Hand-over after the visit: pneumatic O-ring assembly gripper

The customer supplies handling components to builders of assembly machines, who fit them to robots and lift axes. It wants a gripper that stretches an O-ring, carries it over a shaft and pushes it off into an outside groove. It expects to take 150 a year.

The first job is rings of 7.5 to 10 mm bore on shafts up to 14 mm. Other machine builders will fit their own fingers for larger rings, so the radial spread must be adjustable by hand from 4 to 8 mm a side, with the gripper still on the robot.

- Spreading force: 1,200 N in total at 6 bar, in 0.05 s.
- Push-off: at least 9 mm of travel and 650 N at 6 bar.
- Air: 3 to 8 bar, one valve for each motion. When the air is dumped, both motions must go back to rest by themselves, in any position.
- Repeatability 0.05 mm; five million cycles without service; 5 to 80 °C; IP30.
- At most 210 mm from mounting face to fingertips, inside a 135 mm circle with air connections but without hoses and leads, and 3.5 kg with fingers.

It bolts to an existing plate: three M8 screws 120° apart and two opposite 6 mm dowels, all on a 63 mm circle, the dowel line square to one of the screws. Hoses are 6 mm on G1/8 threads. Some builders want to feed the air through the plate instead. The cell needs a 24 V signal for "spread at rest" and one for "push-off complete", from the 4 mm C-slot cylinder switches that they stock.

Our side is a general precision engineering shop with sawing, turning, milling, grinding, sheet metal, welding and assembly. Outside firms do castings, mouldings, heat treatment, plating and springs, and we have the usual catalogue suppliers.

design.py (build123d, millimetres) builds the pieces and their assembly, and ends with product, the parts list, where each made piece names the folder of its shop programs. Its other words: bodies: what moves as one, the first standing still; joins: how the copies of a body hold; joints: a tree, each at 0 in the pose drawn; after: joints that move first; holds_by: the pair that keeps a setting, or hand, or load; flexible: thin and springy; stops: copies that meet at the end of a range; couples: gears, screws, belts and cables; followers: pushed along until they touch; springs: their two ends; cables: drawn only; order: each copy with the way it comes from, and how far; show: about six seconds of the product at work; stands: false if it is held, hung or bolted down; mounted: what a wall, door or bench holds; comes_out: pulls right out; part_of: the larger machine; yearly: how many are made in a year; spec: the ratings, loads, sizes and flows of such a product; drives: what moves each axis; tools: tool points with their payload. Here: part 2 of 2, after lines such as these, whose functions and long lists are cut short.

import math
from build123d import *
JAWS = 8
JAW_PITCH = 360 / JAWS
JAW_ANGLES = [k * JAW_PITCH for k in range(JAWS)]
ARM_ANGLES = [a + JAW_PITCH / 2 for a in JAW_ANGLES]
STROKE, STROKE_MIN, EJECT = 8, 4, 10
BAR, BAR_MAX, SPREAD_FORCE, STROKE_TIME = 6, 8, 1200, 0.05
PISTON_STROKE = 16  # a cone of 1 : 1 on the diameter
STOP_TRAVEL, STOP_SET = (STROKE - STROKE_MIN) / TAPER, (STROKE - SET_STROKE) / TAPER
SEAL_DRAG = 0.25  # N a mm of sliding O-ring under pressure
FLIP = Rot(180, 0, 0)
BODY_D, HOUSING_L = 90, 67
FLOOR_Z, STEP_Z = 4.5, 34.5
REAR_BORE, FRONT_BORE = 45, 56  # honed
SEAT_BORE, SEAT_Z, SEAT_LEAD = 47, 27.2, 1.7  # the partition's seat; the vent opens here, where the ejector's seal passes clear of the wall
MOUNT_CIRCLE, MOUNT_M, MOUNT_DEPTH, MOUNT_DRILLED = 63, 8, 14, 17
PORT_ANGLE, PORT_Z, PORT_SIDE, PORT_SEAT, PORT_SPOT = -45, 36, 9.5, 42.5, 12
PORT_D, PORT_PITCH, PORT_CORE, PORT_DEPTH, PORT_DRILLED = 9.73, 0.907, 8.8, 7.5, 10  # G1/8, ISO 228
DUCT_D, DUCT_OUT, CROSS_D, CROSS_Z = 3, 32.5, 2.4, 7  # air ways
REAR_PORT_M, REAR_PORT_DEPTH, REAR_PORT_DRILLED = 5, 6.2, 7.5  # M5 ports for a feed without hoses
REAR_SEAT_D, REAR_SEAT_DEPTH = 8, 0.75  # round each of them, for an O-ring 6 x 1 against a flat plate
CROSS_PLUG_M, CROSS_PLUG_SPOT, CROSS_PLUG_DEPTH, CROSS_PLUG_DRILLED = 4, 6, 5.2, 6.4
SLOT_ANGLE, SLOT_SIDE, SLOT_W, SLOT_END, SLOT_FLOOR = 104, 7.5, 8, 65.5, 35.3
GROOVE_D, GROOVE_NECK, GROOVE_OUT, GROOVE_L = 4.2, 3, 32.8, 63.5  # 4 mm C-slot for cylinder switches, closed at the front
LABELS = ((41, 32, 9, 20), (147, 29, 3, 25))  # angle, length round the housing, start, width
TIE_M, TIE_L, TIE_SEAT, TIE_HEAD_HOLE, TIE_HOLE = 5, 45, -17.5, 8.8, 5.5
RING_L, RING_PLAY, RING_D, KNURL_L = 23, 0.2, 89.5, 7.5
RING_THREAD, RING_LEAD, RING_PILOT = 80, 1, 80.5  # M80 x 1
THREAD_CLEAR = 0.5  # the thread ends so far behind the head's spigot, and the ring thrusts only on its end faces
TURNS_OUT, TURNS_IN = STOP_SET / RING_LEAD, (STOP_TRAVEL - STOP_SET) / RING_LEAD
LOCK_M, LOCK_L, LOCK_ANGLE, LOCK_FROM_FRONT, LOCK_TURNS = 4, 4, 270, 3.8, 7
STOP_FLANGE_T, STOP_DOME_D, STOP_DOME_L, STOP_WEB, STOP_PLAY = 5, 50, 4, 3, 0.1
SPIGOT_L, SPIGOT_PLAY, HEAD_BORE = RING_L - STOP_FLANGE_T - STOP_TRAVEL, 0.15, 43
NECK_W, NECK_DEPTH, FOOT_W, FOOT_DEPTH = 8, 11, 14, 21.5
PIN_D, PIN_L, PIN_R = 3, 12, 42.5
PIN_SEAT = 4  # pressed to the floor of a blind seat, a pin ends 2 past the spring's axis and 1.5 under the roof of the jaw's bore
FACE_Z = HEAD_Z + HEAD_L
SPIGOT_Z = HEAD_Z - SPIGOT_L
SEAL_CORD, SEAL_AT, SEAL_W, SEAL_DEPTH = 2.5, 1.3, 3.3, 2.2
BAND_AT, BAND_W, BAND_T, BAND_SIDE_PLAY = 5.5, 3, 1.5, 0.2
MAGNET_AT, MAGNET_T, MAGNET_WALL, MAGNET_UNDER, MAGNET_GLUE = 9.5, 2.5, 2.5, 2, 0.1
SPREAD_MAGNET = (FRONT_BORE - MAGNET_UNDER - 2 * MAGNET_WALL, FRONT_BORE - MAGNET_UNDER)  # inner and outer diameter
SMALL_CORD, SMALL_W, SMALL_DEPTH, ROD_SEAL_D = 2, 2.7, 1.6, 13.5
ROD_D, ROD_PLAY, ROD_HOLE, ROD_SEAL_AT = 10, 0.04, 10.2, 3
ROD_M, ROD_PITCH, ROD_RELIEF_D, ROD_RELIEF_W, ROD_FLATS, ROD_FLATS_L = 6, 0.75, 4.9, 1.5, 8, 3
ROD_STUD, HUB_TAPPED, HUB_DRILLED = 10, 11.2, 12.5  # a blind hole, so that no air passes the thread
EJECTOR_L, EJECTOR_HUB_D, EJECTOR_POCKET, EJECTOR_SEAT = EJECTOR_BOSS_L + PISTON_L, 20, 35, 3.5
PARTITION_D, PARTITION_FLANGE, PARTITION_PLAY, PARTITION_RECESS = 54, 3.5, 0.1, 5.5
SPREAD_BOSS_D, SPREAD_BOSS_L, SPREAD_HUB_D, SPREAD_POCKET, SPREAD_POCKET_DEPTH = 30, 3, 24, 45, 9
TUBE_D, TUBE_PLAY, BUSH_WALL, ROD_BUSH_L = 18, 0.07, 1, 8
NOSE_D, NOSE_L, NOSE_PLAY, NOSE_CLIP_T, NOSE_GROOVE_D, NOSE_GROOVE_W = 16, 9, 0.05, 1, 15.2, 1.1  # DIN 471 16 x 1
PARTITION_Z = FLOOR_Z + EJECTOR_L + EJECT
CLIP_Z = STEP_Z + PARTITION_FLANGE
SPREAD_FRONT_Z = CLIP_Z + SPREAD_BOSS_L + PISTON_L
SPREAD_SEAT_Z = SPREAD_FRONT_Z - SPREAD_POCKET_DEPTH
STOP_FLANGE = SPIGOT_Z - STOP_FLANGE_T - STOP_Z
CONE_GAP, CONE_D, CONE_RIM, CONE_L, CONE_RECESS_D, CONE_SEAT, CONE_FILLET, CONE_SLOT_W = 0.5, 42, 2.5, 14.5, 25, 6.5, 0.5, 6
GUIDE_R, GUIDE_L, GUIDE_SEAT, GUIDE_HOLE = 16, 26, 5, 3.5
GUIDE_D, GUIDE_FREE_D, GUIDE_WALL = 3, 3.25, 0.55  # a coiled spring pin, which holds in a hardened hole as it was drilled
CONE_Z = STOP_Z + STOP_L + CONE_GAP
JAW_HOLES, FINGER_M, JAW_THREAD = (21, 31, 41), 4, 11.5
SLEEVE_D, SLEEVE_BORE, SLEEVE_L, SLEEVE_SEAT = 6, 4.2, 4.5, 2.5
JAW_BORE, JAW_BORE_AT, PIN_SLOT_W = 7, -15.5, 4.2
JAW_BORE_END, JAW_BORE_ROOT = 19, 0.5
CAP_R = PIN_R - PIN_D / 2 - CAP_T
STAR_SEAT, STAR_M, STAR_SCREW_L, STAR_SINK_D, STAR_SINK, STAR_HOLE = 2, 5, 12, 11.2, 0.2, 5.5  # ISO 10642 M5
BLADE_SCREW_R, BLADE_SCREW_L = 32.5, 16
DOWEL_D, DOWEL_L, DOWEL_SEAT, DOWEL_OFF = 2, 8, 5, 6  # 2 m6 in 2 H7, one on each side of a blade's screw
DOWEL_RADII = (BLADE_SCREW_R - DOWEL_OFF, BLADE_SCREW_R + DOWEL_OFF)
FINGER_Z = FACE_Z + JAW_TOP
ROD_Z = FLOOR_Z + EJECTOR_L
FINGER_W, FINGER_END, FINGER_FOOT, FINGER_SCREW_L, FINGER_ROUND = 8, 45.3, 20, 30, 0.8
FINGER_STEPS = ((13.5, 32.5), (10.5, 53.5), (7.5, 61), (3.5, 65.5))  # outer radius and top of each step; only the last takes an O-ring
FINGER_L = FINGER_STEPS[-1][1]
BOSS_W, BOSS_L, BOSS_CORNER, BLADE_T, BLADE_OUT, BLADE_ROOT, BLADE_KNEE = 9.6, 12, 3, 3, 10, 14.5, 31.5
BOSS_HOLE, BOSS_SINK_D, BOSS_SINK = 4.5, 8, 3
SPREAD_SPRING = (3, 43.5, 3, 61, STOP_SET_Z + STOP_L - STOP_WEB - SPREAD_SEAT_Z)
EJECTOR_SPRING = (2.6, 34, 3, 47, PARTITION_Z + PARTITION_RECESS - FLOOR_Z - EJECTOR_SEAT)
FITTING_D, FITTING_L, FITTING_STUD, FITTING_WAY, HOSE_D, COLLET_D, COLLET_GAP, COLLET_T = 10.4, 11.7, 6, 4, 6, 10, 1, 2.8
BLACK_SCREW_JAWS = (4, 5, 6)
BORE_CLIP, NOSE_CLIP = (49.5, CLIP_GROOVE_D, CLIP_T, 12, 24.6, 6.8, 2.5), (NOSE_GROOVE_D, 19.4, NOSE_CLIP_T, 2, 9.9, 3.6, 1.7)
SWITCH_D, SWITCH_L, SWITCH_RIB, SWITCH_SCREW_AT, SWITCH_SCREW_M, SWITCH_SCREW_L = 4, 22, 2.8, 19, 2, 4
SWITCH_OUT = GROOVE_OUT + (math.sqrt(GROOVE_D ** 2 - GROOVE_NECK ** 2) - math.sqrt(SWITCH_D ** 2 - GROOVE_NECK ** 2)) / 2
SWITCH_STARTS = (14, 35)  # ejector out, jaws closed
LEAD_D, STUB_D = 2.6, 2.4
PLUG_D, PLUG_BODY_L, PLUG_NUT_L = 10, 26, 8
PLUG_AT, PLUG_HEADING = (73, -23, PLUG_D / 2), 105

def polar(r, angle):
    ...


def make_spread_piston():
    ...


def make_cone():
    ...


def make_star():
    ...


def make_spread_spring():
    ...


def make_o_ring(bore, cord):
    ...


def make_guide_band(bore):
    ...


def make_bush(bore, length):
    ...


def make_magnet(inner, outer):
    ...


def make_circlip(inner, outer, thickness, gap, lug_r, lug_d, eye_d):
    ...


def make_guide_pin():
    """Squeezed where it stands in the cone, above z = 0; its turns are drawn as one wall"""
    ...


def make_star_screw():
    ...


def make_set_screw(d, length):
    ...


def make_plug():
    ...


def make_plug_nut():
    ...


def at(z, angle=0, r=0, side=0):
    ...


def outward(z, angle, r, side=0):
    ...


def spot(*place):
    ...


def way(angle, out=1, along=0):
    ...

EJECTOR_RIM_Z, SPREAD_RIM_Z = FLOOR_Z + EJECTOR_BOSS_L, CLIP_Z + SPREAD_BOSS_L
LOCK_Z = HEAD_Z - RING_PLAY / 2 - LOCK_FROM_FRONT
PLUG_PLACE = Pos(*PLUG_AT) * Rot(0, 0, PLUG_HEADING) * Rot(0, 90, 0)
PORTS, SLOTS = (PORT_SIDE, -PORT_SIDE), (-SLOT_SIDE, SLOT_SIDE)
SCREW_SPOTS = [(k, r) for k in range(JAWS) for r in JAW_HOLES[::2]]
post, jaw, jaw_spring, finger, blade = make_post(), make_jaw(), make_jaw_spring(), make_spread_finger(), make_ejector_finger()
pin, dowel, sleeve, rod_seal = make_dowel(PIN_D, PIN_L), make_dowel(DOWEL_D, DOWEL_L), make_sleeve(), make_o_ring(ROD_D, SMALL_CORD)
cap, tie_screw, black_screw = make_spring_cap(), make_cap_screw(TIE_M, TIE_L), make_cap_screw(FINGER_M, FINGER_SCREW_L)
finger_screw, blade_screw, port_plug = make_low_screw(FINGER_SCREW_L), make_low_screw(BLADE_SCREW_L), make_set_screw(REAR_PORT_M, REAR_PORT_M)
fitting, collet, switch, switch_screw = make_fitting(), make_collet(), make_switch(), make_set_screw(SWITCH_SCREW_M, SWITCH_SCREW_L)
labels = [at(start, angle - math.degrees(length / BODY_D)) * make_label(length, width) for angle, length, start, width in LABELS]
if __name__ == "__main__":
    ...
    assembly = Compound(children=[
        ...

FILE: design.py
        at(CLIP_Z + ROD_SEAL_AT + SMALL_W / 2) * rod_seal,  # Rod seal-2
        at(CLIP_Z, PORT_ANGLE) * make_circlip(*BORE_CLIP),  # Partition circlip-1
        at(CLIP_Z) * make_spread_piston(),  # Spread piston-1
        at(SPREAD_RIM_Z + SEAL_AT + SEAL_W / 2) * make_o_ring(FRONT_BORE - 2 * SEAL_CORD, SEAL_CORD),  # Spread piston seal-1
        at(SPREAD_RIM_Z + BAND_AT) * make_guide_band(FRONT_BORE),  # Spread guide band-1
        at(SPREAD_RIM_Z + MAGNET_AT) * make_magnet(*SPREAD_MAGNET),  # Spread magnet-1
        at(CONE_Z + NOSE_L - ROD_BUSH_L) * make_bush(ROD_D, ROD_BUSH_L),  # Rod bush-1
        at(SPREAD_SEAT_Z) * make_spread_spring(),  # Spread spring-1
        at(CONE_Z) * make_cone(),  # Cone-1
        at(CONE_Z, ARM_ANGLES[0], GUIDE_R) * make_guide_pin(),  # Guide pin-1
        at(CONE_Z + CONE_SEAT) * make_circlip(*NOSE_CLIP),  # Cone circlip-1
        *[at(FACE_Z, a) * jaw for a in JAW_ANGLES],  # Jaw
        *[outward(FACE_Z + JAW_BORE_AT, a, JAW_BORE_END) * jaw_spring for a in JAW_ANGLES],  # Jaw spring
        *[outward(FACE_Z + JAW_BORE_AT, a, CAP_R) * cap for a in JAW_ANGLES],  # Spring cap
        *[at(FACE_Z - FOOT_DEPTH - PIN_SEAT, a, PIN_R) * pin for a in JAW_ANGLES],  # Spring pin
        *[at(FINGER_Z - SLEEVE_SEAT, JAW_ANGLES[k], r) * sleeve for k, r in SCREW_SPOTS],  # Centring sleeve
        *[at(FINGER_Z, a) * finger for a in JAW_ANGLES],  # Spread finger
        *[at(FINGER_Z + FINGER_FOOT, JAW_ANGLES[k], r) * finger_screw for k, r in SCREW_SPOTS if k not in BLACK_SCREW_JAWS],  # Finger screw
        *[at(FINGER_Z + FINGER_FOOT, JAW_ANGLES[k], r) * black_screw for k, r in SCREW_SPOTS if k in BLACK_SCREW_JAWS],  # Black finger screw
        at(FINGER_Z, ARM_ANGLES[0]) * make_star(),  # Star-1
        at(FINGER_Z - STAR_SINK) * make_star_screw(),  # Star screw-1
        *[at(FINGER_Z - DOWEL_SEAT, a, r) * dowel for a in ARM_ANGLES for r in DOWEL_RADII],  # Dowel
        *[at(FINGER_Z, a) * blade for a in ARM_ANGLES],  # Ejector finger
        *[at(FINGER_Z + BOSS_L - BOSS_SINK, a, BLADE_SCREW_R) * blade_screw for a in ARM_ANGLES],  # Ejector screw
        *[outward(PORT_Z, PORT_ANGLE, PORT_SEAT, side) * fitting for side in PORTS],  # Fitting
        *[outward(PORT_Z, PORT_ANGLE, PORT_SEAT + FITTING_L, side) * collet for side in PORTS],  # Release collar
        *[at(REAR_SEAT_DEPTH, PORT_ANGLE, DUCT_OUT, side) * FLIP * port_plug for side in PORTS],  # Port plug
        outward(CROSS_Z, PORT_ANGLE, PORT_SEAT, -PORT_SIDE) * make_set_screw(CROSS_PLUG_M, CROSS_PLUG_M),  # Duct plug-1
        *[at(z, SLOT_ANGLE, SWITCH_OUT, side) * switch for z, side in zip(SWITCH_STARTS, SLOTS)],  # Switch
        *[outward(z + SWITCH_SCREW_AT, SLOT_ANGLE, GROOVE_OUT - GROOVE_D / 2 + SWITCH_SCREW_L, side) * switch_screw for z, side in zip(SWITCH_STARTS, SLOTS)],  # Switch screw
        PLUG_PLACE * make_plug(),  # Plug-1
        PLUG_PLACE * Pos(0, 0, PLUG_BODY_L) * make_plug_nut(),  # Plug nut-1
        labels[0],  # Type label-1
        labels[1],  # Service label-1
    ])


def copies(name, numbers):
    return [f"{name}-{n}" for n in numbers]


def made(folder, material, finish, **more):
    return {"folder": folder, "material": material, "finish": finish, **more}


def thread(male, d, pitch, start, end):
    return {"male": male, "d": d, "pitch": pitch, "from": start, "to": end}


def thrust(bar, bore, rod, rod_seals, spring, stroke):
    """What a piston gives at the end of its stroke, less its return spring and the drag of its seals."""
    wire, outer, coils, free, fitted = spring
    rate = 81500 * wire ** 4 / (8 * (outer - wire) ** 3 * coils)
    return round(bar / 10 * math.pi / 4 * (bore ** 2 - rod ** 2) - rate * (free - fitted + stroke) - SEAL_DRAG * math.pi * (bore + rod_seals * ROD_D), -1)


def pin_step(n, inward=4.5, outward=2.5):
    """A fork pushes the jaw and its cap in until the pin's seat lies open below the slot's neck; the two jaws beside it give way."""
    a = JAW_ANGLES[n - 1]
    aside = {f"{name}-{n}": way(a, -inward) for name in ("Jaw", "Jaw spring", "Spring cap")}
    aside |= {f"Jaw-{(n - 1 + k) % JAWS + 1}": way(a + k * JAW_PITCH, outward) for k in (-1, 1)}
    return {"put": [f"Spring pin-{n}"], "from": ALONG, "travel": 30, "aside": aside}


SPREAD_CYLINDER, EJECTOR_CYLINDER = (FRONT_BORE, ROD_D, 1, SPREAD_SPRING, PISTON_STROKE - STOP_SET), (REAR_BORE, 0, 2, EJECTOR_SPRING, EJECT)
SIXTEEN, EIGHT, FOUR, TWO = range(1, 2 * JAWS + 1), range(1, JAWS + 1), range(1, 5), (1, 2)
ALONG, BACK = [1, 0, 0], [-1, 0, 0]
BRIGHT_SCREWS = [k for k, _ in SCREW_SPOTS if k not in BLACK_SCREW_JAWS]
BLACK_SCREWS = [k for k, _ in SCREW_SPOTS if k in BLACK_SCREW_JAWS]
FITTING = "push-in fitting R1/8 for 6 mm tube, round body with hexagon socket, sealant-coated"
PLUG = "moulded plug M8 x 1, 3 pins, 30 V 3 A"
ANODISED = "#1e1c22 anodised aluminium"

product = {
    "name": "Pneumatic O-ring assembly gripper, eight jaws",
    "yearly": 150,
    "part_of": "O-ring assembly robot",
    "stands": False,
    "mounted": ["Housing-1"],
    "pieces": {
        "Housing": made("housing", "aluminium 6061-T6", ANODISED),
        "Head": made("head", "aluminium 6061-T6", ANODISED),
        "Post": made("post", "free-cutting steel 11SMnPb30", "blackened steel"),
        "Stroke ring": made("stroke_ring", "stainless steel 303", "stainless steel", threads=[thread(False, RING_THREAD, RING_LEAD, [0, 0, 0], [0, 0, RING_L - SPIGOT_L - THREAD_CLEAR])]),
        "Stop": made("stop", "free-cutting steel 11SMnPb30", "blackened steel", threads=[thread(True, RING_THREAD, RING_LEAD, [0, 0, STOP_FLANGE], [0, 0, STOP_FLANGE + STOP_FLANGE_T])]),
        "Ejector piston": made("ejector_piston", "aluminium 6061-T6", "aluminium", threads=[thread(False, ROD_M, ROD_PITCH, [0, 0, EJECTOR_L - HUB_TAPPED], [0, 0, EJECTOR_L])]),
        "Ejector rod": made("ejector_rod", "hardened shaft steel", "steel", threads=[thread(True, ROD_M, ROD_PITCH, [0, 0, -ROD_STUD], [0, 0, -ROD_RELIEF_W])]),
        "Partition": made("partition", "aluminium 6061-T6", "aluminium"),
        "Spread piston": made("spread_piston", "aluminium 7075-T6", "aluminium"),
        "Cone": made("cone", "case-hardening steel 16MnCr5", "steel"),
        "Jaw": made("jaw", "case-hardening steel 16MnCr5", "steel"),
        "Spring cap": made("spring_cap", "free-cutting steel 11SMnPb30", "blackened steel"),
        "Star": made("star", "steel C45", "nickel"),
        "Spread finger": made("spread_finger", "alloy steel 42CrMo4", "#423e40 steel"),
        "Ejector finger": made("ejector_finger", "aluminium 6061-T6", ANODISED),
        "Spread spring": made("spread_spring", "spring steel", "blackened steel"),
        "Ejector spring": made("ejector_spring", "spring steel", "blackened steel"),
        "Jaw spring": made("jaw_spring", "spring steel", "blackened steel"),
        "Tie screw": {"bought": f"ISO4762 M{TIE_M}x{TIE_L}"},
        # The brass pad is drawn as part of the screw
        "Lock screw": {"bought": f"socket set screw M{LOCK_M} x {LOCK_L} with brass pad", "material": "steel", "finish": "blackened steel",
                       "threads": [thread(True, LOCK_M, 0.7, [0, 0, 0], [0, 0, -LOCK_L])]},
        "Star screw": {"bought": f"ISO10642 M{STAR_M}x{STAR_SCREW_L}"},
        "Black finger screw": {"bought": f"ISO4762 M{FINGER_M}x{FINGER_SCREW_L}", "finish": "blackened steel"},
        "Finger screw": {"bought": f"low-head hexalobular screw ISO 14580 M4 x {FINGER_SCREW_L}, class 8.8", "material": "steel", "finish": "zinc steel",
                         "threads": [thread(True, FINGER_M, 0.7, [0, 0, 0], [0, 0, -FINGER_SCREW_L])]},
        "Ejector screw": {"bought": f"low-head hexalobular screw ISO 14580 M4 x {BLADE_SCREW_L}, class 8.8", "material": "steel", "finish": "zinc steel",
                          "threads": [thread(True, FINGER_M, 0.7, [0, 0, 0], [0, 0, -BLADE_SCREW_L])]},
        **{name: {"bought": f"screw plug M{d} x {d} with hexagon socket, sealant-coated", "material": "steel", "finish": "blackened steel",
                  "threads": [thread(True, d, pitch, [0, 0, 0], [0, 0, -d])]} for name, d, pitch in (("Port plug", REAR_PORT_M, 0.8), ("Duct plug", CROSS_PLUG_M, 0.7))},
        "Switch screw": {"bought": f"ISO4026 M{SWITCH_SCREW_M}x{SWITCH_SCREW_L}"},
        "Spring pin": {"bought": f"ISO2338 {PIN_D}x{PIN_L}"},
        "Guide pin": {"bought": f"coiled spring pin ISO 8750 {GUIDE_D} x {GUIDE_L}", "material": "spring steel", "finish": "blackened steel"},
        "Dowel": {"bought": f"ISO2338 {DOWEL_D}x{DOWEL_L}"},
        "Centring sleeve": {"bought": "centring sleeve 6 h7 x 4.2 x 4.5", "material": "steel", "finish": "steel"},
        "Ejector piston seal": {"bought": f"ORING {REAR_BORE - 2 * SEAL_CORD:g}x{SEAL_CORD}", "material": "rubber NBR"},
        "Spread piston seal": {"bought": f"ORING {FRONT_BORE - 2 * SEAL_CORD:g}x{SEAL_CORD}", "material": "rubber NBR"},
        "Partition seal": {"bought": f"ORING {SEAT_BORE - 2 * SMALL_CORD}x{SMALL_CORD}", "material": "rubber NBR"},
        "Rod seal": {"bought": f"ORING {ROD_D}x{SMALL_CORD}", "material": "rubber NBR"},
        "Ejector guide band": {"bought": "slit piston guide band 45 x 3 x 1.5", "material": "PTFE", "finish": "brown plastic", "flexible": True},
        "Spread guide band": {"bought": "slit piston guide band 56 x 3 x 1.5", "material": "PTFE", "finish": "brown plastic", "flexible": True},
        "Ejector magnet": {"bought": "ring magnet 43.5 x 39 x 2.5, sintered neodymium N35H", "material": "magnet", "finish": "nickel", "grams": 6},
        "Spread magnet": {"bought": "ring magnet 54 x 49 x 2.5, bonded neodymium", "material": "magnet", "finish": "dark grey plastic", "grams": 6},
        "Stop bush": {"bought": "wrapped plain bush 18 x 20 x 8, PTFE lined", "material": "bronze", "finish": "bronze"},
        "Rod bush": {"bought": "wrapped plain bush 10 x 12 x 8, PTFE lined", "material": "bronze", "finish": "bronze"},
        "Partition circlip": {"bought": "circlip for bores DIN 472 56 x 2", "material": "spring steel", "finish": "blackened steel", "flexible": True},
        "Cone circlip": {"bought": "circlip for shafts DIN 471 16 x 1", "material": "spring steel", "finish": "blackened steel", "flexible": True},
        "Fitting": {"bought": FITTING, "material": "brass", "finish": "nickel", "threads": [thread(True, PORT_D, PORT_PITCH, [0, 0, 0], [0, 0, -FITTING_STUD])]},
        "Release collar": {"bought": FITTING, "material": "acetal (POM)", "finish": "#2456c4 plastic"},
        "Switch": {"bought": "magnetic cylinder switch for 4 mm C-slot, PNP, 10 to 30 V DC, 100 mA", "material": "PA6", "finish": "black plastic", "grams": 2,
                   "threads": [thread(False, SWITCH_SCREW_M, 0.4, [-SWITCH_D / 2, 0, SWITCH_SCREW_AT], [SLOT_FLOOR - SWITCH_OUT, 0, SWITCH_SCREW_AT])]},
        "Plug": {"bought": PLUG, "material": "PVC", "finish": "black plastic"},
        "Plug nut": {"bought": PLUG, "material": "brass", "finish": "nickel"},
        "Type label": {"bought": "self-adhesive foil label 32 x 20", "material": "PET", "finish": "aluminium"},
        "Service label": {"bought": "self-adhesive foil label 29 x 25", "material": "PET", "finish": "white plastic"},
    },
    "bodies": {
        "frame": ["Housing-1", "Head-1"],
        "spread piston": ["Spread piston-1", "Spread piston seal-1", "Spread guide band-1", "Spread magnet-1", "Rod seal-2", "Rod bush-1", "Cone-1", "Guide pin-1", "Cone circlip-1"],
        "ejector": ["Ejector piston-1", "Ejector piston seal-1", "Ejector guide band-1", "Ejector magnet-1", "Ejector rod-1", "Star-1", "Star screw-1",
                    *copies("Dowel", SIXTEEN), *copies("Ejector finger", EIGHT), *copies("Ejector screw", EIGHT)],
        "ring": ["Stroke ring-1"],
        "lock": ["Lock screw-1"],
        "stop": ["Stop-1", "Stop bush-1"],
        **{f"jaw {n}": [f"Jaw-{n}", f"Spread finger-{n}", *copies("Centring sleeve", (2 * n - 1, 2 * n)),
                        *copies("Finger screw", [i for i, k in enumerate(BRIGHT_SCREWS, 1) if k == n - 1]),
                        *copies("Black finger screw", [i for i, k in enumerate(BLACK_SCREWS, 1) if k == n - 1])] for n in EIGHT},
    },
    "joins": [
        ["Stop bush-1", "Stop-1", "press"], ["Rod bush-1", "Spread piston-1", "press"], ["Guide pin-1", "Cone-1", "press"],
        # The sintered ring is bedded in soft neutral-cure silicone adhesive (40 Shore A at most); the bonded ring takes epoxy
        ["Ejector magnet-1", "Ejector piston-1", "glue"], ["Spread magnet-1", "Spread piston-1", "glue"],
        # The circlips are set into their grooves with pliers
        ["Partition circlip-1", "Housing-1", "snap"], ["Cone circlip-1", "Spread piston-1", "snap"],
        ["Type label-1", "Housing-1", "glue"], ["Service label-1", "Housing-1", "glue"],
        *[[f"Spring pin-{n}", "Head-1", "press"] for n in EIGHT], *[[f"Dowel-{n}", "Star-1", "press"] for n in SIXTEEN],
    ],
    "joints": [
        {"name": "spread", "type": "slide", "on": "frame", "moves": "spread piston", "at": spot(SPREAD_FRONT_Z), "axis": ALONG, "range": [0, PISTON_STROKE],
         "after": {"ring lock": 180, "stroke ring": -360 * TURNS_OUT}},
        {"name": "eject", "type": "slide", "on": "frame", "moves": "ejector", "at": spot(ROD_Z), "axis": ALONG, "range": [0, EJECT]},
        *[{"name": f"jaw {n}", "type": "slide", "on": "frame", "moves": f"jaw {n}", "at": spot(FACE_Z + JAW_BORE_AT, a, JAW_HOLES[1]), "axis": way(a), "range": [0, STROKE]}
          for n, a in zip(EIGHT, JAW_ANGLES)],
        {"name": "stroke ring", "type": "hinge", "on": "frame", "moves": "ring", "at": spot(LOCK_Z), "axis": ALONG, "range": [-360 * TURNS_OUT, 360 * TURNS_IN],
         "after": {"ring lock": 180}, "holds_by": ["Lock screw-1", "Head-1"]},
        {"name": "ring lock", "type": "screw", "on": "ring", "moves": "lock", "at": spot(LOCK_Z, LOCK_ANGLE, BODY_D / 2), "axis": way(LOCK_ANGLE), "pitch": 0.7,
         "range": [0, 360 * LOCK_TURNS], "comes_out": True},
        {"name": "stop", "type": "slide", "on": "frame", "moves": "stop", "at": spot(SPIGOT_Z), "axis": ALONG, "range": [STOP_SET - STOP_TRAVEL, STOP_SET]},
    ],
    "couples": [{"follows": "stop", "drive": "stroke ring", "ratio": -RING_LEAD / 360, "between": ["Stop-1", "Stroke ring-1"]}],
    "followers": [{"joint": f"jaw {n}", "between": [f"Jaw-{n}", "Cone-1"], "toward": -1} for n in EIGHT],
    "stops": [
        {"joint": "spread", "at": 0, "between": ["Spread piston-1", "Partition-1"]},
        {"joint": "spread", "at": PISTON_STROKE, "between": ["Spread piston-1", "Stop-1"]},
        {"joint": "eject", "at": 0, "between": ["Ejector piston-1", "Housing-1"]},
        {"joint": "eject", "at": EJECT, "between": ["Ejector piston-1", "Partition-1"]},
        {"joint": "stop", "at": STOP_SET, "between": ["Stop-1", "Head-1"]},
        {"joint": "stop", "at": STOP_SET - STOP_TRAVEL, "between": ["Stop-1", "Housing-1"]},
    ],
    "springs": [
        {"copy": "Spread spring-1", "from": ["spread piston", spot(SPREAD_SEAT_Z)], "to": ["stop", spot(SPREAD_SEAT_Z + SPREAD_SPRING[-1])]},
        {"copy": "Ejector spring-1", "from": ["ejector", spot(FLOOR_Z + EJECTOR_SEAT)], "to": ["frame", spot(PARTITION_Z + PARTITION_RECESS)]},
        *[{"copy": f"Jaw spring-{n}", "from": [f"jaw {n}", spot(FACE_Z + JAW_BORE_AT, a, JAW_BORE_END)], "to": ["frame", spot(FACE_Z + JAW_BORE_AT, a, CAP_R)]}
          for n, a in zip(EIGHT, JAW_ANGLES)],
    ],
    # Two single-acting cylinders, rated at 6 bar with their peak at 8 bar.
    "drives": [
        {"joint": "spread", "by": ["Housing-1", "Spread piston-1"], "speed": PISTON_STROKE / STROKE_TIME,
         "rated": thrust(BAR, *SPREAD_CYLINDER), "peak": thrust(BAR_MAX, *SPREAD_CYLINDER)},
        {"joint": "eject", "by": ["Housing-1", "Ejector piston-1"], "speed": EJECT / STROKE_TIME,
         "rated": thrust(BAR, *EJECTOR_CYLINDER), "peak": thrust(BAR_MAX, *EJECTOR_CYLINDER)},
    ],
    "tools": [{"on": "Spread finger-1", "at": spot(FINGER_Z + FINGER_L), "payload_kg": 0.02}],
    # Air, 3 to 8 bar, from two 3/2 valves of the cell: Fitting-1 (A) feeds the spread piston, Fitting-2 (B) the ejector piston.
    # Flow controls at the valves set the stroke times. The cell's stop circuit dumps the air, and the springs then close the jaws and draw the ejector back.
    # 24 V DC, 10 mA each, from the cell's controller: Switch-2 (jaws closed) has three cores (+24 V, 0 V, signal) to the M8 plug;
    # Switch-1 (ejector out) has a short black lead, whose three open cores are wired at the cell. There is no motor, brake or board.
    "cables": [
        {"d": LEAD_D, "finish": "#d8d2a8 plastic", "through": [
            ["frame", spot(SWITCH_STARTS[1], SLOT_ANGLE, SWITCH_OUT, SLOT_SIDE), BACK],
            ["frame", spot(17, SLOT_ANGLE, 40.7, SLOT_SIDE), way(SLOT_ANGLE, 0.6, -0.8)],
            ["frame", spot(1, SLOT_ANGLE, 54, SLOT_SIDE), way(SLOT_ANGLE, 0.6, -0.8)],
            ["frame", [-141, -56.5, 24.5], [-0.95, -0.13, -0.3]],
            ["frame", [-157, -62.5, 13], [0.1, -0.5, -0.85]],
            ["frame", [-147, -66, 8], [0.93, -0.2, -0.3]],
            ["frame", [-127, -69, 3.5], [1, -0.15, -0.13]],
            ["frame", [-77, -77, LEAD_D / 2], [1, -0.14, 0]],
            ["frame", [-26, -82, LEAD_D / 2], [1, 0, 0]],
            ["frame", [18, -77, LEAD_D / 2], [1, 0.33, 0]],
            ["frame", [46, -59, LEAD_D / 2], [0.7, 0.7, 0]],
            ["frame", [64, -40, 2.5], [0.7, 0.7, 0.1]],
            ["frame", list(PLUG_AT), [*polar(1, PLUG_HEADING), 0]]]},
        {"d": STUB_D, "finish": "black plastic", "through": [
            ["frame", spot(SWITCH_STARTS[0], SLOT_ANGLE, SWITCH_OUT, -SLOT_SIDE), BACK],
            ["frame", spot(-3, SLOT_ANGLE, 40.7, -SLOT_SIDE), way(SLOT_ANGLE, 0.1, -1)],
            ["frame", spot(-13, SLOT_ANGLE, 41, -SLOT_SIDE), BACK]]},
    ],
    # The rod's stud and the tie, star and finger screws take medium thread locker; the tie screws are tightened to 2.5 N m.
    # Bores, seals, bands, rods, cone, T-slots, spring bores and the ring's thread are greased for life as they go together (NLGI 2 lithium grease with MoS2).
    # One arm holds the partition down on its step against its spring while the other sets the circlip; likewise the cone, with the stop under it, on the bench.
    # The cone then keeps the spread spring captive, and that unit goes in unloaded. The jaws' feet hold each other apart until the cone enters them.
    # The ring stands at full stroke until the head is bolted down; it is set and locked last.
    "order": [
        {"put": ["Housing-1"]},
        {"group": "ejector piston", "steps": [
            {"put": ["Ejector piston-1"]},
            {"put": ["Ejector piston seal-1"], "from": BACK, "travel": 10},
            {"put": ["Ejector guide band-1"], "from": ALONG, "travel": 10},
            {"put": ["Ejector magnet-1"], "from": ALONG, "travel": 10},
            {"put": ["Ejector rod-1"], "from": ALONG, "travel": 20}]},
        {"put": ["@ejector piston"], "from": ALONG, "travel": 70},
        {"put": ["Ejector spring-1"], "from": ALONG, "travel": 105},

        {"group": "partition", "steps": [
            {"put": ["Partition-1"]},
            {"put": ["Partition seal-1"], "from": BACK, "travel": 8},
            {"put": ["Rod seal-1"], "from": ALONG, "travel": 8}]},
        {"put": ["@partition"], "from": ALONG, "travel": 85},
        {"put": ["Partition circlip-1"], "from": ALONG, "travel": 80},
        {"group": "stop", "steps": [
            {"put": ["Stop-1"]},
            {"put": ["Stop bush-1"], "from": ALONG, "travel": 10},
            {"put": ["Stroke ring-1"], "from": ALONG, "travel": 22}]},
        {"group": "cone", "steps": [{"put": ["Cone-1"]}, {"put": ["Guide pin-1"], "from": BACK, "travel": 8}]},
        {"group": "spread unit", "steps": [
            {"put": ["Spread piston-1"]},
            {"put": ["Spread piston seal-1"], "from": BACK, "travel": 12},
            {"put": ["Rod seal-2"], "from": BACK, "travel": 10},
            {"put": ["Spread guide band-1"], "from": ALONG, "travel": 55},
            {"put": ["Spread magnet-1"], "from": ALONG, "travel": 55},
            {"put": ["Rod bush-1"], "from": ALONG, "travel": 12},
            {"put": ["Spread spring-1"], "from": ALONG, "travel": 55},
            {"put": ["@stop"], "from": ALONG, "travel": 35},
            {"put": ["@cone"], "from": ALONG, "travel": 35},
            {"put": ["Cone circlip-1"], "from": ALONG, "travel": 12}]},
        {"put": ["@spread unit"], "from": ALONG, "travel": 80},
        {"put": copies("Post", FOUR), "from": ALONG, "travel": 30},
        {"group": "head", "steps": [
            {"put": ["Head-1"]},
            *[{"put": [f"{name}-{n}"], "from": way(a), "travel": 45} for n, a in zip(EIGHT, JAW_ANGLES) for name in ("Jaw", "Jaw spring", "Spring cap")],
            *[pin_step(n) for n in EIGHT]]},
        {"put": ["@head"], "from": ALONG, "travel": 40},
        {"put": copies("Tie screw", FOUR), "from": ALONG, "travel": 65},
        {"put": ["Lock screw-1"], "from": way(LOCK_ANGLE), "travel": 15},
        {"group": "star", "steps": [{"put": ["Star-1"]}, {"put": copies("Dowel", SIXTEEN), "from": ALONG, "travel": 10}]},
        {"put": ["@star"], "from": ALONG, "travel": 20},
        {"put": ["Star screw-1"], "from": ALONG, "travel": 22},
        {"put": copies("Port plug", TWO), "from": BACK, "travel": 8},
        {"put": ["Duct plug-1"], "from": way(PORT_ANGLE), "travel": 10},
        *[{"put": [f"Fitting-{n}", f"Release collar-{n}"], "from": way(PORT_ANGLE), "travel": 12} for n in TWO],
        {"put": copies("Ejector finger", EIGHT), "from": ALONG, "travel": 10},
        {"put": copies("Ejector screw", EIGHT), "from": ALONG, "travel": 22},
        {"put": copies("Centring sleeve", SIXTEEN), "from": ALONG, "travel": 20},
        *[{"put": [f"Spread finger-{n}"], "from": ALONG, "travel": 70} for n in EIGHT],
        {"put": copies("Finger screw", range(1, len(BRIGHT_SCREWS) + 1)) + copies("Black finger screw", range(1, len(BLACK_SCREWS) + 1)), "from": ALONG, "travel": 35},
        {"put": copies("Switch", TWO), "from": BACK, "travel": 60},
        {"put": copies("Switch screw", TWO), "from": way(SLOT_ANGLE), "travel": 18},
        {"put": ["Plug-1", "Plug nut-1"], "from": [0, -1, 0], "travel": 20},
        {"put": ["Type label-1"], "from": way(LABELS[0][0]), "travel": 10},
        {"put": ["Service label-1"], "from": way(LABELS[1][0]), "travel": 10},
    ],
    "show": [
        {"move": {"spread": PISTON_STROKE - STOP_SET}, "seconds": 0.8},
        {"move": {"eject": EJECT}, "seconds": 0.9},
        {"move": {"eject": 0}, "seconds": 0.7},
        {"move": {"spread": 0}, "seconds": 0.6},
        {"move": {"ring lock": 180}, "seconds": 0.2},
        {"move": {"stroke ring": -360 * TURNS_OUT}, "seconds": 1.5},
        {"move": {"ring lock": 0}, "seconds": 0.2},
        {"move": {"spread": PISTON_STROKE}, "seconds": 0.7},
        {"move": {"spread": 0}, "seconds": 0.6},
    ],
    "spec": {
        "grams": 2500 + 450,
        "ip": 30,
        "mates": [["Housing-1", "G1/8"], ["Housing-1", f"PCD {MOUNT_CIRCLE}"]],
        "work": [{"drive": "spread", "by": "fluid", "out": "jaw 1", "travel": STROKE, "newtons": SPREAD_FORCE, "rated": thrust(BAR, *SPREAD_CYLINDER)}],
        "loads": [{"in": "Housing-1", "bar": BAR_MAX}, {"joint": "jaw 1", "newtons": SPREAD_FORCE / JAWS},
                  {"on": "Spread finger-1", "newtons": SPREAD_FORCE / JAWS, "way": way(0, -1), "at": spot(FINGER_Z + FINGER_L - 2, 0, FINGER_STEPS[-1][0])}],
        "flows": [
            {"of": "air", "bar": BAR, "in": spot(PORT_Z, PORT_ANGLE, PORT_SEAT + 3, PORT_SIDE), "out": spot(CLIP_Z + SPREAD_BOSS_L / 2, 0, 18), "bore": 2},
            {"of": "air", "bar": BAR, "in": spot(PORT_Z, PORT_ANGLE, PORT_SEAT + 3, -PORT_SIDE), "out": spot(FLOOR_Z + 1.2, 90, 16), "bore": 2}],
    },
}
